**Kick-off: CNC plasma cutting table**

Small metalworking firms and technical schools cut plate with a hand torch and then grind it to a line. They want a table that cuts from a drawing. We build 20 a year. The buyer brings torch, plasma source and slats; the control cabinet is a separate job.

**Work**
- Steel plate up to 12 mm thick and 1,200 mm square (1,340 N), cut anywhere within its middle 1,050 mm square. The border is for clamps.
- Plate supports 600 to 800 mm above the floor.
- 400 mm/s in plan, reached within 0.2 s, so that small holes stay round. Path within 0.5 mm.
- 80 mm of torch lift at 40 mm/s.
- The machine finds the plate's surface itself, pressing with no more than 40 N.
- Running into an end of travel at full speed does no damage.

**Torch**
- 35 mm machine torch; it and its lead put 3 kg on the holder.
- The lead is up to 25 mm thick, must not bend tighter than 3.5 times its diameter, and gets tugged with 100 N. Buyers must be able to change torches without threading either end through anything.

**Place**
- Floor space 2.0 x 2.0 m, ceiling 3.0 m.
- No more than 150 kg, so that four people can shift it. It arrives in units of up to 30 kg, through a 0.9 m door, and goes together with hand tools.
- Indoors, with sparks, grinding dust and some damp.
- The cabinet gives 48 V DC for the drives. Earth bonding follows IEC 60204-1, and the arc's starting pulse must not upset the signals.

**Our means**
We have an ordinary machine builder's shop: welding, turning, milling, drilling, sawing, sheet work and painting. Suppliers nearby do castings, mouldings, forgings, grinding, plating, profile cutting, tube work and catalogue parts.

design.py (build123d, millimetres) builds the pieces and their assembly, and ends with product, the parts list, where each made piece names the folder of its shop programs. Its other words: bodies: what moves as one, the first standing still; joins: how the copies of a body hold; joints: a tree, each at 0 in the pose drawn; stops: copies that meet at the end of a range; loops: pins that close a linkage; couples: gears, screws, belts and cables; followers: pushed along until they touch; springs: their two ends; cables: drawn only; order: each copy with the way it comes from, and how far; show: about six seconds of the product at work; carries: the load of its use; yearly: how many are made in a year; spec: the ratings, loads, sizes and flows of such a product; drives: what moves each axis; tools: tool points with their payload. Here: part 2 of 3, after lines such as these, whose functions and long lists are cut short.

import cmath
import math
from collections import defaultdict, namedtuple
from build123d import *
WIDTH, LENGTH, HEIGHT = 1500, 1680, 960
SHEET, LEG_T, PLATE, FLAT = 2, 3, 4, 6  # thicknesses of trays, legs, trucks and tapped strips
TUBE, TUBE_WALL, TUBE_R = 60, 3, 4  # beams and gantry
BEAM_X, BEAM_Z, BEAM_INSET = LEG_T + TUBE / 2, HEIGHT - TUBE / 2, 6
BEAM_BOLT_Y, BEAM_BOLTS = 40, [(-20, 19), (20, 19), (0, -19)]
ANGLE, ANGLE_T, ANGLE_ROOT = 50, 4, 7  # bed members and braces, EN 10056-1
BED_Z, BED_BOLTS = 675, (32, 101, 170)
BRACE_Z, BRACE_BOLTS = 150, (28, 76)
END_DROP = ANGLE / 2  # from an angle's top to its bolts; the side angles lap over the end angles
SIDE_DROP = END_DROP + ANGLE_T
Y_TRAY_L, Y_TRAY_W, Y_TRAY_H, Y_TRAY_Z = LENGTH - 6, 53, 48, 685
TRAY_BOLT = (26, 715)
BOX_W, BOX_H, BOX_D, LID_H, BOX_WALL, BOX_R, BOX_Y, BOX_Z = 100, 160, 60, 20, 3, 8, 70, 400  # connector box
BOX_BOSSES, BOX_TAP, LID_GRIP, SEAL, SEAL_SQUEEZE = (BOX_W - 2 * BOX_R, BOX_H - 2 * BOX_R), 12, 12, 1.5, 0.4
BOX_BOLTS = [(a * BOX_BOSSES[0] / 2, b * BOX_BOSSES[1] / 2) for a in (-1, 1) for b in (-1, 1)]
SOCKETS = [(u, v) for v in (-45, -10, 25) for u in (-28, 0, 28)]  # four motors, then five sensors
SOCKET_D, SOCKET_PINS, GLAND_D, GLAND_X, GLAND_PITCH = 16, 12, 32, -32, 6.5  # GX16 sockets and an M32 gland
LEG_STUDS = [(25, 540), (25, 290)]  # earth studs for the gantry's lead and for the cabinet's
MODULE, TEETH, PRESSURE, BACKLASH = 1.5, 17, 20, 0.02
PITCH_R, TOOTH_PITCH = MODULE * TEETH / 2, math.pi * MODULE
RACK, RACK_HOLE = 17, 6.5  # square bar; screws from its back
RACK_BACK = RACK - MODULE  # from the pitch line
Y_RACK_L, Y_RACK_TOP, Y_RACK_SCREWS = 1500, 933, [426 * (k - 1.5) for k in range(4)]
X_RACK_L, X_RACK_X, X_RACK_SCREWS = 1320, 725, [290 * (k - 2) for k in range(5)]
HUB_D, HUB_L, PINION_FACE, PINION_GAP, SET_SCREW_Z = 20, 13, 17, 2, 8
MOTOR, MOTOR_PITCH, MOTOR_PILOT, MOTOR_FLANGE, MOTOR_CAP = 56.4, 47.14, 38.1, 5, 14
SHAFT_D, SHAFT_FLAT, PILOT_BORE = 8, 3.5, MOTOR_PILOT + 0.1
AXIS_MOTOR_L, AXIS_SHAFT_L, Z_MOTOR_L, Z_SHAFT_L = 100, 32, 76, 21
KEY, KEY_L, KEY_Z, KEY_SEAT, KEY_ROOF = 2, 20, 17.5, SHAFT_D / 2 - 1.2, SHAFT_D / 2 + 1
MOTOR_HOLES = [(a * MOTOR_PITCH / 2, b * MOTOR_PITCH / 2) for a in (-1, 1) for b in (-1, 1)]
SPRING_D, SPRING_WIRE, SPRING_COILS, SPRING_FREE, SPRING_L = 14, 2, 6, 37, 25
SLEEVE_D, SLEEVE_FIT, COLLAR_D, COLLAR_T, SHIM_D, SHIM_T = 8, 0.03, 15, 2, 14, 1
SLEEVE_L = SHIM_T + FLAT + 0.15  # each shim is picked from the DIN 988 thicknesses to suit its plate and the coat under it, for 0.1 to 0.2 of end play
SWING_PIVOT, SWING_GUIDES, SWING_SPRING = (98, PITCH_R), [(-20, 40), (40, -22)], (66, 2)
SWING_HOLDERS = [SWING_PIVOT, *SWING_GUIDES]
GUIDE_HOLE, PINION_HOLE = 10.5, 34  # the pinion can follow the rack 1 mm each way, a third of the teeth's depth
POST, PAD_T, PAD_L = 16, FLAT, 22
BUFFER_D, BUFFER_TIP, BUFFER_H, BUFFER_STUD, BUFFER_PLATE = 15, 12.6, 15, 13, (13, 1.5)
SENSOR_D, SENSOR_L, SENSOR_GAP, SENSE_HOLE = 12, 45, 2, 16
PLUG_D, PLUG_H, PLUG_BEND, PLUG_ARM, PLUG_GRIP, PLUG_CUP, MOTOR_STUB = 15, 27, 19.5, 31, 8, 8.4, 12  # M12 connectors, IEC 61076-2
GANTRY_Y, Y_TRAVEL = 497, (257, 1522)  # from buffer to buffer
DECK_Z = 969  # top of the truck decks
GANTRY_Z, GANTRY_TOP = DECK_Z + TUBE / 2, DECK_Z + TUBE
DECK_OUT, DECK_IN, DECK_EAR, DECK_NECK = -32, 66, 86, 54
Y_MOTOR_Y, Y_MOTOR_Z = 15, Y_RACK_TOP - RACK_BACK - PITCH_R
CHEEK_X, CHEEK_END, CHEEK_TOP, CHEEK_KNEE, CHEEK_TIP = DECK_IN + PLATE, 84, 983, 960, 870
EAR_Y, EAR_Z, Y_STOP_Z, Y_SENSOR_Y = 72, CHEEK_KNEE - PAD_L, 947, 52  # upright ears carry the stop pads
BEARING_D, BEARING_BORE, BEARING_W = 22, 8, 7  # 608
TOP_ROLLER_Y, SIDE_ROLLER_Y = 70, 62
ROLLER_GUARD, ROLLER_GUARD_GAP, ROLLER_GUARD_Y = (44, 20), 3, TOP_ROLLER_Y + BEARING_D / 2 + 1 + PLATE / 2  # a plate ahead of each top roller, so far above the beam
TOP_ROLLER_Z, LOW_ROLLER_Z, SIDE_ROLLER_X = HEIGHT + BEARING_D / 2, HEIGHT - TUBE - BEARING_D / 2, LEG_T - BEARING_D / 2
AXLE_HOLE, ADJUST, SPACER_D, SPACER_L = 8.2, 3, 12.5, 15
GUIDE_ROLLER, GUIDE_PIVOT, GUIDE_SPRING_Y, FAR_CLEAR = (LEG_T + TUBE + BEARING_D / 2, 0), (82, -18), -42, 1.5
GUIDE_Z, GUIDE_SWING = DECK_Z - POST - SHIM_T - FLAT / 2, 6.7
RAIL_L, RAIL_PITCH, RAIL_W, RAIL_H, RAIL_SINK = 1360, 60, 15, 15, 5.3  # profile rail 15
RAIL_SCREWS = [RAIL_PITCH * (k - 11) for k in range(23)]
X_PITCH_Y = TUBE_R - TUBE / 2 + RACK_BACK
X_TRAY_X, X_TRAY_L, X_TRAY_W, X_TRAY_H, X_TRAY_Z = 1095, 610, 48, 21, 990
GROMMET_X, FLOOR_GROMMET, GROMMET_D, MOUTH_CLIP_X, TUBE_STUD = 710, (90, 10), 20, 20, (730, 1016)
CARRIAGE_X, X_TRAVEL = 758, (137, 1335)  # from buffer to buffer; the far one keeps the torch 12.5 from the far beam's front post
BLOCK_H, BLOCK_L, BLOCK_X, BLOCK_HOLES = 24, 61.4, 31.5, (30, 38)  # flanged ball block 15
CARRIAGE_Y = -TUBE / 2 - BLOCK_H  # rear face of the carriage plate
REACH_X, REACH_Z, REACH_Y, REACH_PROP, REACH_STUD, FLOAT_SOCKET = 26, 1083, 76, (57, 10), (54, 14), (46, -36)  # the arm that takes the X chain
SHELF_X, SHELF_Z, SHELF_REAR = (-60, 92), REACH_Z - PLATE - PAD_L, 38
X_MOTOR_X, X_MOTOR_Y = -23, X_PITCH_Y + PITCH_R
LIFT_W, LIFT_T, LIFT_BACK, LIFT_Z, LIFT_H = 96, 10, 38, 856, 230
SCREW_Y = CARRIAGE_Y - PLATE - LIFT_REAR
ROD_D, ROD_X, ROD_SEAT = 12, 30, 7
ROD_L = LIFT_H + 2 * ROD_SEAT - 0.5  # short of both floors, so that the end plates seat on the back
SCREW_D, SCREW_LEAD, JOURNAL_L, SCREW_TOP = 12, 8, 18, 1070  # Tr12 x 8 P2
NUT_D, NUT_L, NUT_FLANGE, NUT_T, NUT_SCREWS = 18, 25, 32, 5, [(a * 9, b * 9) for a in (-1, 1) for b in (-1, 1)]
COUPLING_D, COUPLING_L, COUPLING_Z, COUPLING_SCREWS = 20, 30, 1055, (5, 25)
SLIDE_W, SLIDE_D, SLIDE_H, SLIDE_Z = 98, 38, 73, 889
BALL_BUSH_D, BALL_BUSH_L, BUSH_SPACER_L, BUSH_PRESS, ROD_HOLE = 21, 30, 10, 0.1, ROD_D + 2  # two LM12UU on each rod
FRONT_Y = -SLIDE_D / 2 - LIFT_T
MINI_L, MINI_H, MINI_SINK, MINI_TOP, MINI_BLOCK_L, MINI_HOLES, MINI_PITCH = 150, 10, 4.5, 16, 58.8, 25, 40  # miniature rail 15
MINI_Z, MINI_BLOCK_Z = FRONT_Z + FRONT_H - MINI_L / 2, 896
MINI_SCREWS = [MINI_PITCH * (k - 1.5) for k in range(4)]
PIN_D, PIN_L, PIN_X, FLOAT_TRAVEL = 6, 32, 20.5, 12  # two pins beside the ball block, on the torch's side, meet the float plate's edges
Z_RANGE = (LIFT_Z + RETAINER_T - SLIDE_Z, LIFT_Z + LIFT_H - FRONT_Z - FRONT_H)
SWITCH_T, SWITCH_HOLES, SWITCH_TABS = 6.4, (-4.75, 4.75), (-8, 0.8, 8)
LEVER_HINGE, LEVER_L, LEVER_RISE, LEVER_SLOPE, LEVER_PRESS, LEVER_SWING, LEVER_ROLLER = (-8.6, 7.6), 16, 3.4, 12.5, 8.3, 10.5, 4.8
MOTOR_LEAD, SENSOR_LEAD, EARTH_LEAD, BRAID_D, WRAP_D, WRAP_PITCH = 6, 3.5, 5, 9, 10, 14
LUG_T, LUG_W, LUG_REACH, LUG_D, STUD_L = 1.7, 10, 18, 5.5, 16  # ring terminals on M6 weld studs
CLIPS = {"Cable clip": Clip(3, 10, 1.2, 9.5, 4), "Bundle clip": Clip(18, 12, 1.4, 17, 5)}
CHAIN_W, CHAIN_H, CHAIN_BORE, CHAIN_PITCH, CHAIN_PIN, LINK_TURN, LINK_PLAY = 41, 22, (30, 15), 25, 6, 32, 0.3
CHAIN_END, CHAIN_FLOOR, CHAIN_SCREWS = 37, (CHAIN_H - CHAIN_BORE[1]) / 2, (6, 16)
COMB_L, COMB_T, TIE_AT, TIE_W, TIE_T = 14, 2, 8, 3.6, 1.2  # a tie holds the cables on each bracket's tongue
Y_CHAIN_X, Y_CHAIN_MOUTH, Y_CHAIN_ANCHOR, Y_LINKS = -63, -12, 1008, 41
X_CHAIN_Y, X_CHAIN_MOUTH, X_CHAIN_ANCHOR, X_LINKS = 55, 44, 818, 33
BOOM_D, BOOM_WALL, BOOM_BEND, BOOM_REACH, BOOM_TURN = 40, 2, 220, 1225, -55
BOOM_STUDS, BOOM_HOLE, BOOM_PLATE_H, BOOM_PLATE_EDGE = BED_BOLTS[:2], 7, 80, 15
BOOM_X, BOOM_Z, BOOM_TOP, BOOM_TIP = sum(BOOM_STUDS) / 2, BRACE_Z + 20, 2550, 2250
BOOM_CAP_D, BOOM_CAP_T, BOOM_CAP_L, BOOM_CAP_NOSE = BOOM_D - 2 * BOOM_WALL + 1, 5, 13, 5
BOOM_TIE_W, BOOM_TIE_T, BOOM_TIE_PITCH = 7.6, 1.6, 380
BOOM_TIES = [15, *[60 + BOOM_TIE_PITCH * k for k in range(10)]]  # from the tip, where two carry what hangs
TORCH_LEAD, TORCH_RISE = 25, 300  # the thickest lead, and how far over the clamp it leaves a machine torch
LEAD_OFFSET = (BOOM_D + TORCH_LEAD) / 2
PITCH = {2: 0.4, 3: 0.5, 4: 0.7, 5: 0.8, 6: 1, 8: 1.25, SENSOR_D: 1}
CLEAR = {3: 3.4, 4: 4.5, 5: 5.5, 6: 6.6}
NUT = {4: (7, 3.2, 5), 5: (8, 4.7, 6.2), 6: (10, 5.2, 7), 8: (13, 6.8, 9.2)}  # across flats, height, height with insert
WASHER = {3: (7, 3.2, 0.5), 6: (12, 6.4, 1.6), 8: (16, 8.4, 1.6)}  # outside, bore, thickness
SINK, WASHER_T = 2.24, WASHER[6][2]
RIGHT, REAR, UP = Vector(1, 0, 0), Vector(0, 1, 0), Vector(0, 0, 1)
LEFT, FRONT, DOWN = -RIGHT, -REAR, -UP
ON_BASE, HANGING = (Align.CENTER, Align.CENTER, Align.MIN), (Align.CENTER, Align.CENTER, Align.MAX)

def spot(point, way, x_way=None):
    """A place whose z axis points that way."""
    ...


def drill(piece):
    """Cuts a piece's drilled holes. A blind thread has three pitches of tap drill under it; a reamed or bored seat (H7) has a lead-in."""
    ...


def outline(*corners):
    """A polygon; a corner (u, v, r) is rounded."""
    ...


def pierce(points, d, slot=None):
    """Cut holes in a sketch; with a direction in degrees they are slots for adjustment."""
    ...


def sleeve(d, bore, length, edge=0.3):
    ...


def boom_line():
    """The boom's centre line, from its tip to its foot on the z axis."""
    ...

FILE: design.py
def make_spring_pin(d, length):
    """ISO 8752, closed by half a millimetre to its hole; the slot, at -y, is set in the line of the load."""
    with BuildPart() as pin:
        Cylinder(d / 2, length, align=HANGING)
        chamfer(pin.edges().filter_by(GeomType.CIRCLE), 1, 0.5)
        Hole(0.3 * d)
        Box(0.6, d, length, align=(Align.CENTER, Align.MAX, Align.MAX), mode=Mode.SUBTRACT)
    return pin.part


def clip_legs(size):
    return 2 * size.t + 0.2


def make_clip(size):
    """A P-clip, half a millimetre under its cable, which runs along y; the screw is at +x."""
    centre, bend, upper, end = size.d / 2 + size.t, 1 + size.t / 2, clip_legs(size) - size.t / 2, size.reach + size.width / 2
    loop = centre - size.t / 2
    fall = math.asin((centre - upper - bend) / (loop + bend))
    knee, degrees = (loop + bend) * math.cos(fall), math.degrees(fall)
    with BuildPart() as clip:
        with BuildLine(Plane.XZ) as band:
            Line((end, size.t / 2), (0, size.t / 2))
            CenterArc((0, centre), loop, -90, -270 - degrees)
            CenterArc((knee, upper + bend), bend, 180 - degrees, 90 + degrees)
            Line((knee, upper), (end, upper))
        with BuildSketch(Plane((end, 0, size.t / 2), REAR, LEFT)):
            Rectangle(size.width, size.t)
        sweep(path=band.line)
        with Locations((size.reach, 0)):
            Hole(size.screw / 2 + 0.2)
        fillet(clip.edges().filter_by(Axis.Z).group_by(Axis.X)[-1], 4)
    return clip.part


def make_buffer_stud():
    """The plate seats on z = 0; the rubber hangs below it."""
    with BuildPart() as stud:
        Cylinder(2, BUFFER_STUD, align=ON_BASE)
        chamfer(stud.edges().group_by(Axis.Z)[-1], 0.4)
        Cylinder(BUFFER_PLATE[0] / 2, BUFFER_PLATE[1], align=HANGING)
    return stud.part


def make_buffer():
    with BuildPart() as rubber:
        Cone(BUFFER_TIP / 2, BUFFER_D / 2, BUFFER_H, align=HANGING)
        fillet(rubber.edges().group_by(Axis.Z)[0], 0.9)
        Cylinder(BUFFER_PLATE[0] / 2, BUFFER_PLATE[1], align=HANGING, mode=Mode.SUBTRACT)
    return rubber.part


def make_earth_stud():
    """ISO 13918 PT, welded on at z = 0."""
    with BuildPart() as stud:
        Cylinder(3, STUD_L, align=ON_BASE)
        chamfer(stud.edges().group_by(Axis.Z)[-1], 0.6)
        Cylinder(3.75, 1, align=ON_BASE)
    return stud.part


def make_ring_terminal():
    """The palm lies on z = 0; the wire leaves along x."""
    with BuildPart() as lug:
        with BuildSketch():
            Circle(LUG_W / 2)
            Polygon((0, -LUG_W / 2), (LUG_W + 1, -LUG_D / 2), (LUG_W + 1, LUG_D / 2), (0, LUG_W / 2), align=None)
            pierce([(0, 0)], WASHER[6][1])
        extrude(amount=LUG_T)
        with Locations(spot((LUG_REACH, 0, LUG_D / 2 + 0.1), LEFT)):
            Cylinder(LUG_D / 2, LUG_REACH - LUG_W, align=ON_BASE)
            Cylinder(1.9, LUG_REACH - LUG_W - 1, align=ON_BASE, mode=Mode.SUBTRACT)
    return lug.part


def make_bearing_inner_ring():
    return sleeve(12.5, BEARING_BORE, BEARING_W, 0.1)


def make_bearing_outer_ring():
    with BuildPart() as ring:
        add(sleeve(BEARING_D, 12.8, BEARING_W))
        with Locations((0, 0, 0), (0, 0, BEARING_W)):  # the shields lie below the faces
            Cylinder(9.2, 0.7, mode=Mode.SUBTRACT)
    return ring.part


def m12_stub(length):
    """The threaded, keyed half of an M12 connector, from z = 0 up."""
    # Its pins are left out
    with BuildPart() as stub:
        add(sleeve(SENSOR_D, 0, length, 0.4))
        with BuildSketch(Plane.XY.offset(length)):
            Circle(PLUG_CUP / 2)
            pierce([(PLUG_CUP / 2, 0)], 1.2)
        extrude(amount=-PLUG_GRIP, mode=Mode.SUBTRACT)
    return stub.part


def make_plug(turn=0):
    """The angled end of an M12 cordset: its nut begins at z = 0, and the cable leaves so many degrees from the key."""
    with BuildPart() as plug:
        add(sleeve(PLUG_D, 0, PLUG_GRIP + 3, 0.5))
        Cylinder(PLUG_D / 2 - 0.5, PLUG_H, align=ON_BASE)
        fillet(plug.edges().group_by(Axis.Z)[-1], 1)
        with Locations(Rot(0, 0, turn) * spot((0, 0, PLUG_BEND), RIGHT)):
            Cone(6, 4.5, PLUG_ARM, align=ON_BASE)
        with BuildSketch():
            Circle(SENSOR_D / 2)
            pierce([(0, 0)], PLUG_CUP - 0.2)
            with Locations((PLUG_CUP / 2, 0)):
                Circle(0.8)
        extrude(amount=PLUG_GRIP, mode=Mode.SUBTRACT)
    return plug.part


def make_sensor():
    """Its face lies on z = 0; the barrel's thread runs on into the connector."""
    return m12_stub(SENSOR_L)


def make_float_socket():
    """Screws into a panel at z = 0; its lead leaves below."""
    stub = m12_stub(PLUG_GRIP + MOTOR_STUB)
    with BuildPart() as socket:
        add(panel_nut(PLUG_CUP, 14, 3))
        with Locations((0, 0, -PLUG_GRIP)):
            add(stub)
    return socket.part


def motor_stub(length):
    """The place of the connector on a motor's rear cap, keyed toward the shaft's end."""
    return spot((0, 1 - MOTOR / 2, MOTOR_CAP / 2 - length), FRONT, UP)


def make_motor_case(length):
    """The flange's face lies on z = 0, the body below; the connector looks toward -y."""
    stub = m12_stub(MOTOR_STUB)
    with BuildPart() as case:
        Box(MOTOR, MOTOR, length, align=HANGING)
        chamfer(case.edges().filter_by(Axis.Z), 2.5)
        with BuildSketch(Plane.XY.offset(-MOTOR_FLANGE)):  # room for the screw heads
            with GridLocations(MOTOR_PITCH + 10, MOTOR_PITCH + 10, 2, 2):
                RectangleRounded(19.6, 19.6, 4.8)
        extrude(amount=-length, mode=Mode.SUBTRACT)
        with BuildSketch(Plane.XY.offset(-2 * MOTOR_FLANGE), Plane.XY.offset(MOTOR_CAP - length)):  # seams of the end caps
            Rectangle(MOTOR, MOTOR)
            Rectangle(MOTOR - 1, MOTOR - 1, mode=Mode.SUBTRACT)
        extrude(amount=0.6, mode=Mode.SUBTRACT)
        Cylinder(MOTOR_PILOT / 2, 1.6, align=ON_BASE)
        with Locations((0, 0, 1.6)):
            Hole(SHAFT_D / 2 + 0.03, length - 4)
        with Locations(*MOTOR_HOLES):
            Hole(2.55, MOTOR_FLANGE)
        with Locations(motor_stub(length)):
            add(stub)
    return case.part


def rotor(length, proud):
    with BuildPart() as shaft:
        with Locations((0, 0, proud)):
            Cylinder(SHAFT_D / 2 - 0.005, proud + length - 5.7, align=HANGING)
        chamfer(shaft.edges().group_by(Axis.Z)[-1], 0.5)
    return shaft.part


def make_key():
    """It lies where its shaft has it."""
    with BuildPart() as key:
        with BuildSketch(Plane((0, KEY_SEAT, KEY_Z), UP, REAR)):
            SlotOverall(KEY_L, KEY)
        extrude(amount=KEY)
    return key.part


def make_axis_motor_shaft():
    with BuildPart() as shaft:
        add(rotor(AXIS_MOTOR_L, AXIS_SHAFT_L))
        add(make_key(), mode=Mode.SUBTRACT)
    return shaft.part


def make_z_motor_shaft():
    with BuildPart() as shaft:
        add(rotor(Z_MOTOR_L, Z_SHAFT_L))
        with Locations((0, SHAFT_FLAT, Z_SHAFT_L)):
            Box(SHAFT_D, SHAFT_D, 15, align=(Align.CENTER, Align.MIN, Align.MAX), mode=Mode.SUBTRACT)
    return shaft.part


def rack(name, length):
    """The pitch line is the x axis; the teeth point up, with a gap at the origin."""
    half, lean = TOOTH_PITCH / 4 + BACKLASH / 2, math.tan(math.radians(PRESSURE))
    root, tip, each_way = half - 1.25 * MODULE * lean, half + MODULE * lean, int(length / 2 / TOOTH_PITCH - 0.5)
    with BuildPart() as bar:
        with BuildSketch(Plane.XZ.offset(-RACK / 2)):
            gap = [(tip, MODULE), (root, -1.25 * MODULE), (-root, -1.25 * MODULE), (-tip, MODULE)]
            teeth = [(k * TOOTH_PITCH + u, v) for k in range(each_way, -each_way - 1, -1) for u, v in gap]
            add(Face(Wire.make_polygon([(-length / 2, -RACK_BACK), (length / 2, -RACK_BACK), (length / 2, MODULE), *teeth, (-length / 2, MODULE)])))
        extrude(amount=RACK)
        drill(name)
    return bar.part


def make_y_rack():
    return rack("y_rack", Y_RACK_L)


def make_x_rack():
    return rack("x_rack", X_RACK_L)


def make_pinion():
    """Hub from z = 0, then involute teeth, one of them on the x axis."""
    alpha = math.radians(PRESSURE)
    base, root, tip = PITCH_R * math.cos(alpha), PITCH_R - 1.25 * MODULE, PITCH_R + MODULE

    def flank(r, side):
        roll = math.acos(min(base / r, 1))
        half = (TOOTH_PITCH / 2 - BACKLASH) / (2 * PITCH_R) + math.tan(alpha) - alpha - math.tan(roll) + roll
        return r * math.cos(half), side * r * math.sin(half)

    with BuildPart() as pinion:
        with BuildSketch(mode=Mode.PRIVATE) as tooth:
            with BuildLine():
                for side in (-1, 1):
                    Spline(*[flank(base + (tip - base) * k / 5, side) for k in range(6)])
                ThreePointArc(flank(tip, -1), (tip, 0), flank(tip, 1))
                Polyline(flank(base, 1), flank(root - 1, 1), flank(root - 1, -1), flank(base, -1))
            make_face()
        with BuildSketch(Plane.XY.offset(HUB_L)):
            Circle(root)
            with PolarLocations(0, TEETH):
                add(tooth.sketch)
        extrude(amount=PINION_FACE)
        Cylinder(HUB_D / 2, HUB_L, align=ON_BASE)
        Hole(SHAFT_D / 2)
        Box(KEY, KEY_ROOF, HUB_L + PINION_FACE, align=(Align.CENTER, Align.MIN, Align.MIN), mode=Mode.SUBTRACT)
        chamfer(pinion.edges().group_by(Axis.Z)[0], 0.3)
        drill("pinion")
    return pinion.part


def rail_section(h, waist, play=0):
    w, n = RAIL_W / 2 + play, waist / 2 + play
    with BuildSketch(Plane.YZ) as section:
        Polygon((0, 0), (w, 0), (w, h * 0.45), (n, h * 0.58), (n, h * 0.68), (w, h * 0.8), (w, h * 0.95 + play), (w - h * 0.05, h + play), (0, h + play), align=None)
        mirror(about=Plane.YZ)
    return section.sketch


def make_x_rail():
    with BuildPart() as rail:
        extrude(rail_section(RAIL_H, 11), RAIL_L / 2, both=True)
        with Locations(*[(x, 0, RAIL_H) for x in RAIL_SCREWS]):
            CounterBoreHole(2.25, 3.75, RAIL_SINK)
    return rail.part


def make_x_block():
    with BuildPart() as block:
        with Locations((0, 0, BLOCK_H)):
            Box(39.4, 32, 19.7, align=HANGING)
            Box(39.4, 47, 8.9, align=HANGING)
            with GridLocations(*BLOCK_HOLES, 2, 2):
                Hole(2.5, 8.9)
        with Locations((0, 0, 4.3)):  # end caps with wipers
            Box(BLOCK_L, 31, 18.7, align=ON_BASE)
        with Locations(spot((BLOCK_L / 2, 0, 19), RIGHT)):  # grease nipple
            Cylinder(3, 3, align=ON_BASE)
            Cylinder(2, 7, align=ON_BASE)
        extrude(rail_section(RAIL_H, 11, 0.05), BLOCK_L, both=True, mode=Mode.SUBTRACT)
    return block.part


def make_float_rail():
    with BuildPart() as rail:
        extrude(rail_section(MINI_H, 12.6), MINI_L / 2, both=True)
        with Locations(*[(x, 0, MINI_H) for x in MINI_SCREWS]):
            CounterBoreHole(1.75, 3, MINI_SINK)
    return rail.part


def make_float_block():
    with BuildPart() as block:
        with Locations((0, 0, 4)):
            Box(43.4, 32, MINI_TOP - 4, align=ON_BASE)
            Box(MINI_BLOCK_L, 31, MINI_TOP - 4.6, align=ON_BASE)
        with Locations((0, 0, MINI_TOP)):
            with GridLocations(MINI_HOLES, MINI_HOLES, 2, 2):
                Hole(1.5, 4)
        extrude(rail_section(MINI_H, 12.6, 0.05), MINI_BLOCK_L, both=True, mode=Mode.SUBTRACT)
    return block.part


def make_guide_rod():
    return sleeve(ROD_D - 0.01, 0, ROD_L, 0.8)


def make_ball_bush():
    with BuildPart() as bush:
        add(sleeve(BALL_BUSH_D, ROD_D + 0.04, BALL_BUSH_L, 0.5))
        with BuildSketch(Plane.XY.offset(3.5), Plane.XY.offset(BALL_BUSH_L - 4.8)):  # ring grooves
            Circle(BALL_BUSH_D / 2)
            Circle(10, mode=Mode.SUBTRACT)
        extrude(amount=1.3, mode=Mode.SUBTRACT)
    return bush.part


def make_lead_screw():
    """Its shoulder stands on the bearing at z = 0; the journal below ends in M8, the one above has a flat."""
    with BuildPart() as screw:
        with Locations((0, 0, -JOURNAL_L)):
            add(sleeve(SHAFT_D, 0, JOURNAL_L + SCREW_TOP - LIFT_Z, 0.5))
        add(sleeve(SCREW_D, 0, COUPLING_Z - 1 - LIFT_Z))
        with Locations((0, SHAFT_FLAT, SCREW_TOP - LIFT_Z)):
            Box(SHAFT_D, SHAFT_D, 14, align=(Align.CENTER, Align.MIN, Align.MAX), mode=Mode.SUBTRACT)
    return screw.part


def make_lead_nut():
    with BuildPart() as nut:
        Cylinder(NUT_D / 2 - 0.03, NUT_L - NUT_T, align=HANGING)
        chamfer(nut.edges().group_by(Axis.Z)[0], 0.5)
        Cylinder(NUT_FLANGE / 2, NUT_T, align=ON_BASE)
        Hole(SCREW_D / 2 + 0.05)
        with Locations(*NUT_SCREWS):
            Hole(CLEAR[3] / 2)
    return nut.part


def make_coupling():
    with BuildPart() as coupling:
        add(sleeve(COUPLING_D, SHAFT_D + 0.02, COUPLING_L, 0.5))
        for k in range(4):  # the cuts that let it flex
            with Locations((5 * (-1) ** k, 0, COUPLING_L / 2 + 2.5 * (k - 1.5))):
                Box(COUPLING_D, COUPLING_D, 0.6, mode=Mode.SUBTRACT)
        with Locations(*[spot((0, 0, z), REAR) for z in COUPLING_SCREWS]):
            Cylinder(2, COUPLING_D, align=ON_BASE, mode=Mode.SUBTRACT)
    return coupling.part


def make_switch_case():
    """The origin is midway between its holes; the lever lies at +y, the terminals at -y."""
    with BuildPart() as case:
        with Locations((0, 2.2)):
            Box(19.8, 10.2, SWITCH_T)
        chamfer(case.edges().filter_by(Axis.Z), 0.4)
        with Locations(*[(x, -6) for x in SWITCH_TABS]):
            Box(0.5, 6.6, 3.2)
        with Locations(*[(x, 0) for x in SWITCH_HOLES]):
            Hole(1.175)
        with Locations(LEVER_HINGE):
            Cylinder(0.65, 3.8, mode=Mode.SUBTRACT)
    return case.part


def make_switch_lever():
    """Its hinge is the z axis."""
    with BuildPart() as lever:
        Cylinder(0.6, 3.6)
        Box(LEVER_L, 0.3, 3.6, align=(Align.MIN, Align.CENTER, Align.CENTER))
        with Locations((LEVER_L, LEVER_RISE / 2 + 0.3)):
            Box(2, LEVER_RISE + 0.9, 3.6)
        with Locations((LEVER_L, LEVER_RISE)):
            Cylinder(LEVER_ROLLER / 2, 3)
    return lever.part


def chain_cheeks(outer, at, length):
    """A pair of a chain's cheeks, round at a pivot and straight for that length: the outer ones have the holes, the inner ones the pins."""
    t = ((CHAIN_W - CHAIN_BORE[0]) / 2 - LINK_PLAY) / 2
    side = Plane.XZ.offset(CHAIN_W / 2 - t if outer else CHAIN_BORE[0] / 2)
    with BuildPart() as cheeks:
        with BuildSketch(side):
            with Locations((at + length / 2, 0)):
                Rectangle(abs(length), CHAIN_H)
            with Locations((at, 0)):
                Circle(CHAIN_H / 2)
            pierce([(at + math.copysign(CHAIN_PITCH, length), 0)], CHAIN_H + 2 * LINK_PLAY)
            if outer:
                pierce([(at, 0)], CHAIN_PIN + LINK_PLAY)
        extrude(amount=t)
        if not outer:
            with Locations(side.location * Pos(at, 0)):
                Cylinder(CHAIN_PIN / 2, 2 * t - 1, align=ON_BASE)
        mirror(about=Plane.XZ)
    return cheeks.part


def make_chain_link():
    """Holes at the origin, pins a pitch along x; the chain bends toward +z."""
    # The lugs between the cheeks that end its swing are left out
    with BuildPart() as link:
        add([chain_cheeks(True, 0, CHAIN_PITCH - 5), chain_cheeks(False, CHAIN_PITCH, 5 - CHAIN_PITCH)])
        with BuildSketch(Plane.XZ):
            with Locations((CHAIN_PITCH / 2, 0)):
                Rectangle(CHAIN_PITCH - 10, CHAIN_H)
            pierce([(0, 0), (CHAIN_PITCH, 0)], CHAIN_H + 2 * LINK_PLAY)
        extrude(amount=CHAIN_W / 2, both=True)
        with Locations((CHAIN_PITCH / 2, 0)):  # crossbars and shelf
            Box(CHAIN_PITCH - 10, CHAIN_BORE[0] - 2 * LINK_PLAY, CHAIN_H)
            Box(CHAIN_PITCH, *CHAIN_BORE, mode=Mode.SUBTRACT)
            Box(6, CHAIN_BORE[0], 1, align=(Align.MIN, Align.CENTER, Align.CENTER))
    return link.part


def make_chain_end(outer):
    """End bracket of a drag chain: the cables enter over its tongue at the origin, along x; the floor is at -z."""
    with BuildPart() as end:
        add(chain_cheeks(outer, CHAIN_END, 5 - CHAIN_PITCH))
        Box(CHAIN_END - CHAIN_PITCH / 2, CHAIN_W, CHAIN_H, align=(Align.MIN, Align.CENTER, Align.CENTER))
        with Locations((0, 0, CHAIN_FLOOR)):
            Box(2 * CHAIN_END, CHAIN_BORE[0], CHAIN_H, mode=Mode.SUBTRACT)
        with Locations((-COMB_L / 2, 0, -CHAIN_BORE[1] / 2)):
            Box(COMB_L, CHAIN_BORE[0] - 1, COMB_T, align=HANGING)
        with Locations((1 - COMB_L, 0, -CHAIN_BORE[1] / 2)):  # barbs keep the tie on
            Box(2, CHAIN_BORE[0] + 3, COMB_T, align=HANGING)
        with Locations(*[(u, 0, -CHAIN_BORE[1] / 2) for u in CHAIN_SCREWS]):
            CounterSinkHole(CLEAR[4] / 2, 2 * SINK, counter_sink_angle=90)
    return end.part


def make_cable_tie():
    """Drawn tight round a bracket's tongue and the cables on it, which run along x."""
    w, floor, roof = (CHAIN_BORE[0] - 1) / 2, -CHAIN_BORE[1] / 2 - COMB_T, CHAIN_BORE[1] / 2 - 1.5
    inside = outline((-w, floor), (w, floor), (w, roof, 3), (-w, roof, 3))
    with BuildPart() as tie:
        with BuildSketch(Plane.YZ):
            offset(inside, TIE_T)
            add(inside, mode=Mode.SUBTRACT)
        extrude(amount=TIE_W / 2, both=True)
        with Locations((0, 0, roof)):
            Box(6.2, 6.4, 4.6, align=ON_BASE)
    return tie.part


def make_boom_tie():
    """Drawn tight round the boom, which runs along z, and the torch lead at +x."""
    wrap = math.degrees(math.acos((BOOM_D - TORCH_LEAD) / 2 / LEAD_OFFSET))
    with BuildPart() as tie:
        with BuildSketch():
            with BuildLine():
                on_tube, on_lead = CenterArc((0, 0), BOOM_D / 2, wrap, 360 - 2 * wrap), CenterArc((LEAD_OFFSET, 0), TORCH_LEAD / 2, -wrap, 2 * wrap)
                Line(on_tube @ 1, on_lead @ 0)
                Line(on_lead @ 1, on_tube @ 0)
            inside = make_face()
            offset(amount=BOOM_TIE_T)
            add(inside, mode=Mode.SUBTRACT)
        extrude(amount=BOOM_TIE_W / 2, both=True)
        with Locations(spot((-BOOM_D / 2 - BOOM_TIE_T / 2, 0, 0), LEFT)):
            Box(11.8, 12, 6.8, align=ON_BASE)
    return tie.part


def make_boom_cap():
    """A rubber plug at its free size, which keeps the lead off the tube's edge; the tube ends on z = 0."""
    with BuildPart() as cap:
        Cylinder(BOOM_D / 2, BOOM_CAP_T, align=ON_BASE)
        fillet(cap.edges().group_by(Axis.Z)[-1], 3)
        Cylinder(BOOM_CAP_D / 2, BOOM_CAP_L, align=HANGING)
        with Locations((0, 0, -BOOM_CAP_L)):
            Cone(BOOM_CAP_D / 2 - 2, BOOM_CAP_D / 2, BOOM_CAP_NOSE, align=HANGING)
        Cylinder(BOOM_CAP_D / 2 - 4, BOOM_CAP_L + BOOM_CAP_NOSE, align=HANGING, mode=Mode.SUBTRACT)
    return cap.part


def box_shell(height):
    """Half of the die-cast box: a floor on z = 0, walls, and a boss in each corner."""
    with BuildPart() as shell:
        with BuildSketch():
            RectangleRounded(BOX_W, BOX_H, BOX_R)
        extrude(amount=height)
        extrude(Plane.XY.offset(BOX_WALL) * box_room(0), height, mode=Mode.SUBTRACT)
    return shell.part


def box_room(grown):
    with BuildSketch() as room:
        Rectangle(BOX_W - 2 * (BOX_WALL - grown), BOX_H - 2 * (BOX_WALL - grown))
        with GridLocations(BOX_W, BOX_H, 2, 2):
            RectangleRounded(4 * BOX_R - 2 * grown, 4 * BOX_R - 2 * grown, BOX_R - grown, mode=Mode.SUBTRACT)
    return room.sketch


def make_connector_box():
    with BuildPart() as box:
        add(box_shell(BOX_D))
        with Locations(*[(u, v, z) for u, v in BOX_BOLTS for z in (0, BOX_D)]):
            Cylinder(2, 2 * BOX_TAP, mode=Mode.SUBTRACT)
        with Locations(spot((0, BOX_H / 2, -GLAND_X), REAR)):
            Cylinder(GLAND_D / 2 + 0.1, BOX_WALL, align=HANGING, mode=Mode.SUBTRACT)
    return box.part


def make_box_seal():
    """At its free height in the lid's groove, inside the screws; the box's rim presses it flush."""
    with BuildPart() as seal:
        with BuildSketch(Plane.XY.offset(LID_H + SEAL_SQUEEZE)):
            add(box_room((BOX_WALL + SEAL) / 2))
            add(box_room((BOX_WALL - SEAL) / 2), mode=Mode.SUBTRACT)
        extrude(amount=-SEAL)
    return seal.part


def make_box_lid():
    """Its outer face lies on z = 0."""
    with BuildPart() as lid:
        add(box_shell(LID_H))
        add(make_box_seal(), mode=Mode.SUBTRACT)
        with Locations(*SOCKETS):
            Hole(SOCKET_D / 2 + 0.1)
        with Locations(*[spot(p, DOWN) for p in BOX_BOLTS]):
            CounterBoreHole(CLEAR[4] / 2, 4, LID_H - LID_GRIP)
    return lid.part


def make_grommet(panel):
    """The panel lies between z = 0 and z = panel."""
    with BuildPart() as grommet:
        Cylinder(GROMMET_D / 2, panel, align=ON_BASE)
        with Locations((0, 0, -2)):
            add(sleeve(25, 0, 2, 0.5))
        with Locations((0, 0, panel)):  # the lip that is pushed through
            Cone(GROMMET_D / 2 + 1.2, GROMMET_D / 2 - 0.5, 2.5, align=ON_BASE)
        Hole(7.5)
    return grommet.part


def make_socket(pins):
    """GX16 panel socket; the panel's back lies on its flange at z = 0."""
    with BuildPart() as socket:
        Cylinder(SOCKET_D / 2, 7.5, align=HANGING)
        Cylinder(9.5, 2.5, align=HANGING)
        add(sleeve(SOCKET_D, 13.2, 11.5))
        with Locations((0, 6.6, 1)):  # keyway
            Box(2.2, 1.2, 11, align=ON_BASE, mode=Mode.SUBTRACT)
        with Locations((0, 0, -SOCKET_PINS)):
            with PolarLocations(3.8, pins, start_angle=90 + 180 / pins):
                Cylinder(0.75, 21.5, align=ON_BASE)
    return socket.part


def panel_nut(d, flats, t):
    with BuildPart() as nut:
        with BuildSketch():
            RegularPolygon(flats / 2, 6, major_radius=False)
            Circle(d / 2, mode=Mode.SUBTRACT)
        extrude(amount=t)
    return nut.part


def make_socket_nut():
    return panel_nut(SOCKET_D, 18, 2)


def make_sensor_nut():
    return panel_nut(SENSOR_D, 17, 4)


def make_gland_nut():
    return panel_nut(GLAND_D, 41, 7)


def make_gland():
    """Its insert grips the four motor cables at the corners and the five sensor cables between them."""
    with BuildPart() as gland:
        add(panel_nut(26, 36, 8))
        with Locations((0, 0, -10)):
            add(sleeve(GLAND_D, 26, 45, 1))
        with Locations((0, 0, 16)):
            add(panel_nut(26, 36, 12))
            Cylinder(13.5, 16, align=ON_BASE)
        with GridLocations(GLAND_PITCH, GLAND_PITCH, 3, 3):
            Hole(SENSOR_LEAD / 2)
        with GridLocations(2 * GLAND_PITCH, 2 * GLAND_PITCH, 2, 2):
            Hole(MOTOR_LEAD / 2)
    return gland.part


# ======================================================================== places, joints and order of assembly

PLACES, BODIES, SCREWS = defaultdict(list), defaultdict(list), {}
JOINS, JOINTS, COUPLES, FOLLOWERS, STOPS, SPRINGS, LOOPS, PORTS = [], [], [], [], [], [], [], {}


def fit(piece, body, *places):
    """Sets copies of a piece on a body, and gives their names."""
    names = [f"{piece}-{len(PLACES[piece]) + k + 1}" for k in range(len(places))]
    PLACES[piece] += places
    BODIES[body] += names
    return names


def put(copies, way=None, travel=40):
    return [{"put": copies, "from": way, "travel": travel} if way else {"put": copies}]


def group(name, steps, *path):
    """Builds something aside and brings it in; the path leads from its place outward."""
    return [{"group": name, "steps": steps}, {"put": ["@" + name], "path": list(path)}]


def screws(kind, d, length, body, points, out):
    """Screws whose heads bear at those points and look that way."""
    name = f"{kind} screw M{d}x{length}"
    SCREWS[name] = (kind, d, length)
    return put(fit(name, body, *[spot(p, out) for p in points]), out, length + 10)


def bolts(kind, d, length, body, points, out, grip, *path):
    """Screws with lock nuts behind that thickness; the path is the nuts' way, from their place outward."""
    nuts = fit(f"Lock nut M{d}", body, *[spot(Vector(p) - out * grip, -out) for p in points])
    return screws(kind, d, length, body, points, out) + [{"put": nuts, "path": list(path) or [-out * length]}]

def frame_bolts(points, out, grip=None, *onward):
    """M6 cap screws on washers, into lock nuts or, without a grip, into a nut plate."""
    heads = [Vector(p) + out * WASHER_T for p in points]
    washers = put(fit("Washer M6", "frame", *[spot(p, out) for p in points]), out, 10)
    if not grip:
        return washers + screws("Cap", 6, 16, "frame", heads, out)
    length = next(size for size in (16, 20, 25) if size >= WASHER_T + grip + NUT[6][2] + 2 * PITCH[6])
    return washers + bolts("Cap", 6, length, "frame", heads, out, grip + WASHER_T, -out * 250, *onward)


def rivet_nuts(body, tube, seats, out):
    nuts = fit("Rivet nut", body, *[spot(p, out) for p in seats])
    JOINS.extend([nut, tube, "crimp"] for nut in nuts)
    return put(nuts, out, 20)


def weld(piece, body, onto, way, *places):
    """MIG fillets, before the coating."""
    names = fit(piece, body, *places)
    JOINS.extend([name, onto, "weld"] for name in names)
    return put(names, way, 20)


def last(piece):
    return f"{piece}-{len(PLACES[piece])}"


def clip(name, piece, body, seat, out, toward):
    """A P-clip on a face that looks out, its loop toward that side of the screw."""
    size = CLIPS[piece]
    PORTS[name] = (body, seat + toward * size.reach + out * (size.d / 2 + size.t), size.width)
    return fit(piece, body, spot(seat + toward * size.reach, out, -toward))


def cable_clip(name, body, seat, out, toward):
    return put(clip(name, "Cable clip", body, seat, out, toward), out, 12) + screws("Button", 4, 8, body, [seat + out * clip_legs(CLIPS["Cable clip"])], out)


def earth_stud(name, body, onto, seat, out, toward):
    """A stud on a seat that is masked bare, with a ring terminal between two washers; its wire leaves toward that side."""
    at = lambda height: spot(Vector(seat) + out * height, out, toward)
    PORTS[name] = (body, at(WASHER_T + LUG_D / 2).position + toward * LUG_REACH, -toward)
    stack = (("Washer M8", 0), ("Ring terminal", WASHER_T), ("Washer M6", WASHER_T + LUG_T), ("Lock nut M6", 2 * WASHER_T + LUG_T))
    return weld("Earth stud", body, onto, out, at(0)) + [step for piece, height in stack for step in put(fit(piece, body, at(height)), out, 20)]


def buffer(piece, body, onto, tip, way, side):
    """A buffer whose tip lies there and looks that way, screwed into a post that is set on from that side."""
    seat = spot(tip - way * BUFFER_H, -way)
    return weld(piece, body, onto, side, seat * Pos(0, 0, POST / 2)) + put(fit("Buffer stud", body, seat) + fit("Buffer", body, seat), way, 20)


def joint(name, kind, on, moves, at, axis, **more):
    JOINTS.append({"name": name, "type": kind, "on": on, "moves": moves, "at": at, "axis": axis, **more})


def axis_of(place):
    return Plane(place).z_dir


def plug(name, piece, body, tip, turn=0):
    """A cordset's end on the connector whose tip is there."""
    place = tip * Pos(0, 0, -PLUG_GRIP)
    outlet = Plane(place * Rot(0, 0, turn) * Pos(PLUG_ARM, 0, PLUG_BEND))
    PORTS[name] = (body, outlet.origin, -outlet.x_dir)
    return put(fit(piece, body, place), axis_of(place), 2 * PLUG_GRIP)


def sensor(name, body, face, out, toward, panel):
    """Screwed through a plate until its gap is right, and locked on the plate's back, which lies so far behind its face."""
    place = spot(face, out, toward)
    return (put(fit("Sensor", body, place), out, SENSOR_L) + put(fit("Sensor nut", body, place * Pos(0, 0, panel)), out, SENSOR_L)
            + plug(name, "Sensor plug", body, place * Pos(0, 0, SENSOR_L)))


def motor(name, piece, body, place, turn=0):
    """Case and shaft of a stepper; the shaft, turned so far, is a body of its own."""
    joint(name, "hinge", body, name, place.position, axis_of(place))
    return fit(f"{piece} case", body, place) + fit(f"{piece} shaft", name, place * Rot(0, 0, turn))


def motor_screws(place):
    return [(place * Pos(u, v, -MOTOR_FLANGE)).position for u, v in MOTOR_HOLES]


def sprung_plate(name, carrier, seats, out, spring_foot, spring_way, bench, *path):
    """Shims on the carrier, then the plate with the spring on its tongue, then the sleeves that it swings on."""
    spring, places = fit("Spring", carrier, spot(spring_foot, spring_way)), [spot(p, out) for p in seats]
    SPRINGS.append({"copy": spring[0], "from": [carrier, spring_foot], "to": [name, spring_foot + spring_way * SPRING_L]})
    return (put(fit("Shim", carrier, *places), out, 10) + group(name, bench + put(spring, -spring_way), *path) + put(fit("Pivot sleeve", carrier, *places), out, 12)
            + screws("Cap", 4, 14, carrier, [p + out * (SLEEVE_L + COLLAR_T) for p in seats], out))


def on_mount(name, u, v, depth=0):
    """A point of a swing plate, so far toward the pinion from the motor's face."""
    mount = MOUNTS[name]
    return mount.face + mount.travel * u + mount.toward * v + mount.shaft * depth


def spring_post(name, onto):
    mount = MOUNTS[name]
    return weld("Post", mount.carrier, onto, -mount.toward, spot(on_mount(name, SWING_SPRING[0], SWING_SPRING[1] - SPRING_L - POST / 2, FLAT / 2), mount.toward))


def rack_drive(name, slide, rack_copy, rack_middle, *plate_path, plug_piece="Motor plug", plug_turn=0):
    """A stepper on its swing plate; the keyed pinion is turned so that a tooth would fill the rack's middle gap."""
    carrier, face, travel, toward, shaft, case_x = MOUNTS[name]
    body, spindle, place, normal = f"{name} mount", f"{name} motor", spot(face, shaft, case_x), travel.cross(toward)
    ratio = math.degrees(1 / PITCH_R) * shaft.dot(normal)
    turn = (math.degrees(math.atan2(toward.dot(shaft.cross(case_x)), toward.dot(case_x))) - ratio * (Vector(rack_middle) - face).dot(travel)) % (360 / TEETH)
    lift = math.degrees((GUIDE_HOLE - SLEEVE_D) / 2 / math.dist(SWING_PIVOT, SWING_GUIDES[0]))
    joint(body, "hinge", carrier, body, on_mount(name, *SWING_PIVOT, FLAT / 2), normal, range=[0, lift])
    plate = fit("Swing plate", body, spot(on_mount(name, 0, 0, FLAT / 2), normal, travel))
    steps = sprung_plate(body, carrier, [on_mount(name, u, v, FLAT + SHIM_T) for u, v in SWING_HOLDERS], -shaft,
                         on_mount(name, SWING_SPRING[0], SWING_SPRING[1] - SPRING_L, FLAT / 2), toward, put(plate), *plate_path)
    turned = place * Rot(0, 0, turn)
    bench = put(motor(spindle, "Axis motor", body, place, turn)) + put(fit("Key", spindle, turned), Plane(turned).y_dir, 10) + put(fit("Pinion", spindle, turned * Pos(0, 0, PINION_GAP)), shaft)
    bench += screws("Set", 4, 6, spindle, [(turned * Pos(0, KEY_SEAT + KEY + 6, PINION_GAP + SET_SCREW_Z)).position], Plane(turned).y_dir)
    COUPLES.append({"follows": spindle, "drive": slide, "ratio": ratio, "between": [last("Pinion"), rack_copy]})
    STOPS.append({"joint": body, "at": 0, "between": [last("Pinion"), rack_copy]})
    return (steps + group(spindle, bench, -shaft * 60) + screws("Cap", 5, 10, body, motor_screws(place), -shaft)
            + plug(spindle, plug_piece, body, place * motor_stub(AXIS_MOTOR_L) * Pos(0, 0, MOTOR_STUB), plug_turn))


def axle(name, body, seat, out, length, *stack):
    """An M8 screw with what lies on it, listed from the face that looks out."""
    heights = [sum(AXLE_PARTS[piece] for piece in stack[:k]) for k in range(len(stack) + 1)]
    at = lambda height: spot(Vector(seat) + out * height, out)
    bench = put(screws("Cap", 8, length, body, [at(heights[-1]).position], out)[0]["put"])
    for piece, height in reversed(list(zip(stack, heights))):
        bench += put(fit(piece, body, at(height)) + (fit("Bearing outer ring", name, at(height)) if piece == BEARING else []), -out, length + 5)
    joint(name, "hinge", body, name, at(heights[-1] - BEARING_W * stack.count(BEARING) / 2).position, out)
    return bench


def roller(name, seat, out, slotted, *path):
    """Two 608 bearings on an axle that is nutted to both faces of a plate; in a slot it has washers, on seats masked bare."""
    behind = lambda depth: spot(Vector(seat) - out * depth, -out)
    if not slotted:
        return group(name, axle(name, "gantry", seat, out, 50, "Nut M8", "Roller spacer", BEARING, BEARING), *path) + put(fit("Lock nut M8", "gantry", behind(PLATE)), -out, 20)
    return (group(name, axle(name, "gantry", seat, out, 40, "Washer M8", "Nut M8", BEARING, BEARING), *path)
            + put(fit("Washer M8", "gantry", behind(PLATE)), -out, 20) + put(fit("Lock nut M8", "gantry", behind(PLATE + WASHER_T)), -out, 20))


def rolls_on(beam, *rollers):
    COUPLES.extend({"follows": name, "drive": "Y", "between": [beam, BODIES[name][-1]], "friction": True} for name in rollers)


def chain_end(piece, body, mouth, way, floor, grip=None):
    """A chain's end bracket and its cable tie, the floor toward what carries it; on a tray its screws take nuts."""
    heads, place = [mouth + way * u + floor * CHAIN_BORE[1] / 2 for u in CHAIN_SCREWS], spot(mouth, -floor, way)
    bracket, tie = fit(piece, body, place), fit("Cable tie", body, place * Pos(-TIE_AT, 0))
    JOINS.append([*tie, *bracket, "tie"])
    fixing = bolts("Countersunk", 4, 12, body, heads, -floor, CHAIN_FLOOR + grip) if grip else screws("Countersunk", 4, 8, body, heads, -floor)
    return put(bracket, -floor, 12) + fixing + [{"put": tie, "in_place": "tied"}]


def link_slopes(axis, travel=0):
    """The slope of each link with the axis moved so far: some lie in the tray, the bend rolls after them, and the rest runs straight to the moving bracket."""
    chain = CHAINS[axis]
    span, lying, bend = chain.mouth - chain.anchor, chain.links / 3, 170
    while True:
        slopes = [max(min(max(k + 1 - lying, 0) * LINK_TURN, bend), 180 - (chain.links - k) * LINK_TURN) for k in range(chain.links)]
        miss = complex(span.dot(chain.way) + travel, span.Z) / CHAIN_PITCH - sum(cmath.rect(1, math.radians(slope)) for slope in slopes)
        if abs(miss) < 1e-5:
            return slopes
        lying, bend = lying + miss.real / 2, bend - math.degrees(miss.imag / (chain.links - lying))


def link_bends(axis, travel=0):
    slopes = link_slopes(axis, travel)
    return {f"{axis} link {k + 1}": slope - before for k, (before, slope) in enumerate(zip([0, *slopes], slopes))}


def drag_chain(axis):
    """Snaps the links together between their brackets."""
    fixed, anchor, moving, mouth, way, _ = CHAINS[axis]
    on, pivot, across, links, line = fixed, anchor + way * CHAIN_END, way.cross(UP), [], []
    for slope, (name, bent) in zip(link_slopes(axis), link_bends(axis).items()):
        heading = way.rotate(Axis((0, 0, 0), across), slope)
        links += fit("Chain link", name, spot(pivot, across.cross(heading), heading))
        joint(name, "hinge", on, name, pivot, across, range=[-bent, LINK_TURN - bent], limp=True)
        line.append((name, pivot + heading * CHAIN_PITCH / 2, heading))
        on, pivot = name, pivot + heading * CHAIN_PITCH
    LOOPS.append({"between": [on, moving], "at": pivot, "axis": across})
    PORTS[f"{axis} chain"] = [*[(fixed, anchor + way * u, way) for u in (-COMB_L, CHAIN_PITCH)], *line, *[(moving, mouth + way * u, -way) for u in (CHAIN_PITCH, -COMB_L)]]
    return [{"put": links[k::2], "in_place": "opened"} for k in (0, 1)]


def on_side(side, x, y, z):
    """A point given for the near side, on either side."""
    return Vector(x if side == "near" else WIDTH - x, y, z)


def on_gantry(x, y, z):
    return Vector(x, GANTRY_Y + y, z)


def on_carriage(x, y, z):
    return on_gantry(CARRIAGE_X + x, y, z)


def on_lifter(x, y, z):
    return on_carriage(x, SCREW_Y + y, z)


def on_boom(from_tip):
    """A place on the boom's centre line: z runs toward the tip, x toward the torch lead."""
    share = from_tip / BOOM_LINE.length
    onward = -(BOOM_LINE % share)
    return spot(BOOM_LINE @ share, onward, onward.cross(BOOM_SIDE))


SIDES = {"near": LEFT, "far": RIGHT}
Y_RANGE, X_RANGE = [y - GANTRY_Y for y in Y_TRAVEL], [x - CARRIAGE_X for x in X_TRAVEL]
Y_RACK_MIDDLE = (LEG_T - RACK / 2, LENGTH / 2, Y_RACK_TOP - RACK_BACK)
X_RACK_MIDDLE = (X_RACK_X, GANTRY_Y + X_PITCH_Y, GANTRY_TOP + RACK / 2)
BOX = spot((0, BOX_Y, BOX_Z), LEFT, FRONT)
LID = BOX * Pos(0, 0, BOX_D + LID_H)
GLAND = Vector(GLAND_X, BOX_Y, BOX_Z + BOX_H / 2)
BOOM = Pos(BOOM_X, LENGTH + FLAT + BOOM_D / 2) * Rot(0, 0, BOOM_TURN)
BOOM_LINE, BOOM_SIDE = BOOM * boom_line(), Plane(BOOM).y_dir
BOOM_BOLTS = [Vector(x, LENGTH, z) for z, row in ((BED_Z, BOOM_STUDS), (BRACE_Z, BRACE_BOLTS)) for x in row]
BEARING = "Bearing inner ring"
AXLE_PARTS = {"Washer M8": WASHER_T, "Nut M8": NUT[8][1], "Roller spacer": SPACER_L, BEARING: BEARING_W}
Mount = namedtuple("Mount", "carrier face travel toward shaft case_x")
MOUNTS = {**{f"{side} Y": Mount("gantry", on_side(side, DECK_OUT, GANTRY_Y + Y_MOTOR_Y, Y_MOTOR_Z), REAR, UP, -out, DOWN if side == "near" else REAR) for side, out in SIDES.items()},
          "X": Mount("carriage", on_carriage(X_MOTOR_X, X_MOTOR_Y, SHELF_Z + SHIM_T + FLAT), RIGHT, FRONT, DOWN, FRONT)}
Chain = namedtuple("Chain", "fixed anchor moving mouth way links")
CHAINS = {"Y": Chain("frame", Vector(Y_CHAIN_X, Y_CHAIN_ANCHOR, Y_TRAY_Z + CHAIN_H / 2), "gantry", on_gantry(Y_CHAIN_X, Y_CHAIN_MOUTH, GANTRY_TOP - CHAIN_H / 2), REAR, Y_LINKS),
          "X": Chain("gantry", on_gantry(X_CHAIN_ANCHOR, X_CHAIN_Y, X_TRAY_Z + CHAIN_H / 2), "carriage", on_carriage(X_CHAIN_MOUTH, X_CHAIN_Y, REACH_Z + CHAIN_H / 2), RIGHT, X_LINKS)}
joint("Y", "slide", "frame", "gantry", (BEAM_X, GANTRY_Y, HEIGHT), REAR, range=Y_RANGE)
joint("X", "slide", "gantry", "carriage", on_carriage(0, CARRIAGE_Y, GANTRY_Z), RIGHT, range=X_RANGE)
joint("Z", "slide", "carriage", "slide", on_lifter(0, 0, SLIDE_Z), UP, range=Z_RANGE)
# With X on its far buffer the clamp passes 3 beside the far beam's front post. With that buffer pressed in further and Z at its top, it passes 8 under the post, and can be lifted no further there
joint("float", "slide", "slide", "float", on_lifter(0, FRONT_Y, MINI_BLOCK_Z), UP, range=[0, FLOAT_TRAVEL], holds_by="load")  # the sheet lifts it, its weight brings it back


def build_frame():
    half_turn = Rot(0, 0, 180)
    # The legs are propped until the braces are bolted on, and weldments are coated before anything is fitted to them
    steps = put(fit("Leg A", "frame", Pos(), Pos(WIDTH, LENGTH) * half_turn) + fit("Leg B", "frame", Pos(WIDTH, 0), Pos(0, LENGTH) * half_turn))
    for end_piece, side_piece, z, row in (("End brace", "Side brace", BRACE_Z, BRACE_BOLTS), ("Bed end angle", "Bed side angle", BED_Z, BED_BOLTS)):
        steps += put(fit(end_piece, "frame", Pos(WIDTH / 2, LEG_T, z + END_DROP), Pos(WIDTH / 2, LENGTH - LEG_T, z + END_DROP) * half_turn), UP, HEIGHT)
        for y, out in ((0, FRONT), (LENGTH, REAR)):
            holes = [on_side(side, u, y, z) for side in SIDES for u in row]
            steps += frame_bolts([p for p in holes if p not in BOOM_BOLTS], out, LEG_T + ANGLE_T, UP * HEIGHT)
        for side, out in SIDES.items():
            steps += put(fit(side_piece, "frame", Pos(on_side(side, LEG_T, LENGTH / 2, z + SIDE_DROP)) * Rot(0, 0, 90 * out.X)), UP, HEIGHT)
            for y, inward in ((0, REAR), (LENGTH, FRONT)):
                steps += frame_bolts([on_side(side, 0, y, z) + inward * u for u in row], out, LEG_T + ANGLE_T, inward * 100, UP * HEIGHT)
    for side, out in SIDES.items():
        beam = fit(f"{side.title()} beam", "frame", Pos(on_side(side, BEAM_X, LENGTH / 2, BEAM_Z)))
        weldment, ends = put(beam), (BEAM_BOLT_Y, LENGTH - BEAM_BOLT_Y)
        for y, way in zip(ends, (FRONT, REAR)):
            plate = fit("Beam nut plate", "frame", spot(on_side(side, LEG_T + TUBE_WALL + FLAT / 2, y, BEAM_Z), RIGHT))
            JOINS.append([*plate, *beam, "weld"])  # MIG, at the tube's mouth
            weldment += put(plate, way, 80)
        for y, way in zip(Y_TRAVEL, (REAR, FRONT)):
            weldment += buffer("Beam post", "frame", *beam, on_side(side, LEG_T + TUBE + POST / 2, y, Y_STOP_Z) - way * (EAR_Y + PAD_T), way, -out)
        seats = [on_side(side, LEG_T, LENGTH / 2 + y, Y_RACK_TOP - RACK_HOLE) for y in Y_RACK_SCREWS]
        weldment += rivet_nuts("frame", *beam, seats, out)
        steps += group(f"{side} beam", weldment, UP * 80)
        steps += frame_bolts([on_side(side, 0, y + u, BEAM_Z + v) for y in ends for u, v in BEAM_BOLTS], out)
        steps += put(fit("Y rack", "frame", spot(on_side(side, *Y_RACK_MIDDLE), DOWN, REAR)), out)
        steps += screws("Button", 5, 30, "frame", [p + out * RACK for p in seats], out)
    steps += put(fit("Y tray", "frame", Pos(0, LENGTH / 2, Y_TRAY_Z)), LEFT)
    steps += frame_bolts([(-SHEET, y, TRAY_BOLT[1]) for y in (TRAY_BOLT[0], LENGTH - TRAY_BOLT[0])], LEFT, SHEET + LEG_T, UP * HEIGHT)
    for name, (y, z), toward in zip(("leg stud", "supply stud"), LEG_STUDS, (UP, DOWN)):
        steps += earth_stud(name, "frame", "Leg A-1", (0, y, z), LEFT, toward)
    return steps + chain_end("Chain end with pins", "frame", CHAINS["Y"].anchor, REAR, DOWN, SHEET)


def build_connector_box():
    box = put(fit("Connector box", "frame", BOX)) + put(fit("Gland", "frame", spot(GLAND, UP, REAR)), UP)
    box += [{"put": fit("Gland nut", "frame", spot(GLAND + DOWN * BOX_WALL, DOWN, REAR)), "path": [DOWN * 10, LEFT * BOX_D]}]
    lid = put(fit("Box lid", "frame", LID * Rot(0, 180, 0)) + fit("Box seal", "frame", LID * Rot(0, 180, 0)))
    lid += put([fit("Motor socket" if k < 4 else "Signal socket", "frame", LID * Pos(*p, -BOX_WALL))[0] for k, p in enumerate(SOCKETS)], RIGHT)
    lid += put(fit("Socket nut", "frame", *[LID * Pos(*p) for p in SOCKETS]), LEFT)
    return (group("connector box", box, LEFT * 40) + screws("Button", 4, 12, "frame", [(BOX * Pos(*p, -LEG_T)).position for p in BOX_BOLTS], RIGHT)
            + group("box lid", lid, LEFT * 40) + screws("Cap", 4, 20, "frame", [(BOX * Pos(*p, BOX_D + LID_GRIP)).position for p in BOX_BOLTS], LEFT))


def build_boom():
    """Its plates are welded on in a jig. Two screws stand in the upper one as studs, by which it hangs on the leg until it is bolted up."""
    boom, seats = fit("Cable boom", "frame", BOOM), [p + REAR * FLAT for p in BOOM_BOLTS]
    studs, grip, way_out = seats[:2], FLAT + LEG_T + ANGLE_T, (RIGHT * 200, FRONT * LENGTH / 2, UP * HEIGHT)
    bench = put(boom)
    for piece, z in (("Lower boom plate", BRACE_Z), ("Upper boom plate", BED_Z)):
        bench += weld(piece, "frame", *boom, FRONT, Pos(0, LENGTH, z))
    caps = fit("Boom cap", "frame", *[spot(BOOM_LINE @ end, DOWN) for end in (0, 1)])
    ties = fit("Boom tie", "frame", *map(on_boom, BOOM_TIES))
    JOINS.extend([*([cap, *boom, "press"] for cap in caps), *([tie, *boom, "tie"] for tie in ties)])
    steps = group("boom", bench + put(caps, DOWN, 30) + screws("Cap", 6, 25, "frame", studs, REAR), REAR * 40, UP * HEIGHT)
    steps += [{"put": fit("Lock nut M6", "frame", *[spot(p + FRONT * grip, FRONT) for p in studs]), "path": [FRONT * 250, *way_out]}]
    return steps + frame_bolts(seats[2:], REAR, grip, *way_out) + [{"put": ties, "in_place": "tied"}]


def weld_truck(side, out, buffers):
    """Deck and cheek are welded to the tube in a jig; the gantry is squared afterwards in the slots of the near side rollers."""
    at = lambda x, y, z: on_side(side, x, GANTRY_Y + y, z)
    deck = f"{side.title()} deck"
    steps = weld(deck, "gantry", "Gantry tube-1", DOWN, Pos(at(0, 0, DECK_Z))) + spring_post(f"{side} Y", last(deck))
    steps += weld("Truck cheek", "gantry", last(deck), DOWN, spot(at(DECK_IN + PLATE / 2, 0, DECK_Z), RIGHT))
    JOINS.append([last("Truck cheek"), "Gantry tube-1", "weld"])
    for end, way, rubber in zip(Y_RANGE, (FRONT, REAR), buffers):
        steps += weld("Stop pad", "gantry", last("Truck cheek"), way, Pos(at(DECK_IN + POST / 2, 0, EAR_Z + PAD_L / 2) + way * (EAR_Y + PAD_T / 2)))
        STOPS.append({"joint": "Y", "at": end, "between": [last("Stop pad"), rubber]})
        steps += weld("Roller guard", "gantry", last("Truck cheek"), way,
                      Pos(at(DECK_IN - ROLLER_GUARD[0] / 2, 0, HEIGHT + ROLLER_GUARD_GAP + ROLLER_GUARD[1] / 2) + way * ROLLER_GUARD_Y))
    return steps


def build_truck(side, out):
    at = lambda x, y, z: on_side(side, x, GANTRY_Y + y, z)
    beam, steps = f"{side.title()} beam-1", []
    for end, s in (("front", -1), ("rear", 1)):
        top, flank = f"{side} {end} top roller", f"{side} {end} side roller"
        steps += roller(top, at(DECK_IN, s * TOP_ROLLER_Y, TOP_ROLLER_Z), out, False, out * 14.5, UP * 40)
        steps += roller(flank, at(SIDE_ROLLER_X - FAR_CLEAR * (side == "far"), s * SIDE_ROLLER_Y, DECK_Z - PLATE), DOWN, True, DOWN * 130)
        rolls_on(beam, *((top, flank) if side == "near" else (top,)))
    # The near sensor lies flush in its cheek, so that a skewed gantry meets the beam with a stop pad first
    face = DECK_IN if side == "near" else LEG_T + TUBE + SENSOR_GAP
    return steps + sensor(f"{side} Y sensor", "gantry", at(face, Y_SENSOR_Y, Y_STOP_Z), -out, FRONT, CHEEK_X - face)


def build_guide():
    at = on_gantry
    joint("guide", "hinge", "gantry", "guide", at(*GUIDE_PIVOT, GUIDE_Z), DOWN, range=[0, GUIDE_SWING])
    arm = put(fit("Guide arm", "guide", Pos(at(0, 0, GUIDE_Z))))
    arm += group("guide roller", axle("guide roller", "guide", at(*GUIDE_ROLLER, GUIDE_Z - FLAT / 2), DOWN, 20, "Nut M8", BEARING), DOWN * 20)
    rolls_on("Near beam-1", "guide roller")
    STOPS.append({"joint": "guide", "at": 0, "between": [last("Bearing outer ring"), "Near beam-1"]})
    return sprung_plate("guide", "gantry", [at(*GUIDE_PIVOT, DECK_Z - POST)], DOWN, at(CHEEK_X, GUIDE_SPRING_Y, GUIDE_Z), RIGHT, arm, RIGHT * 45, DOWN * 60)
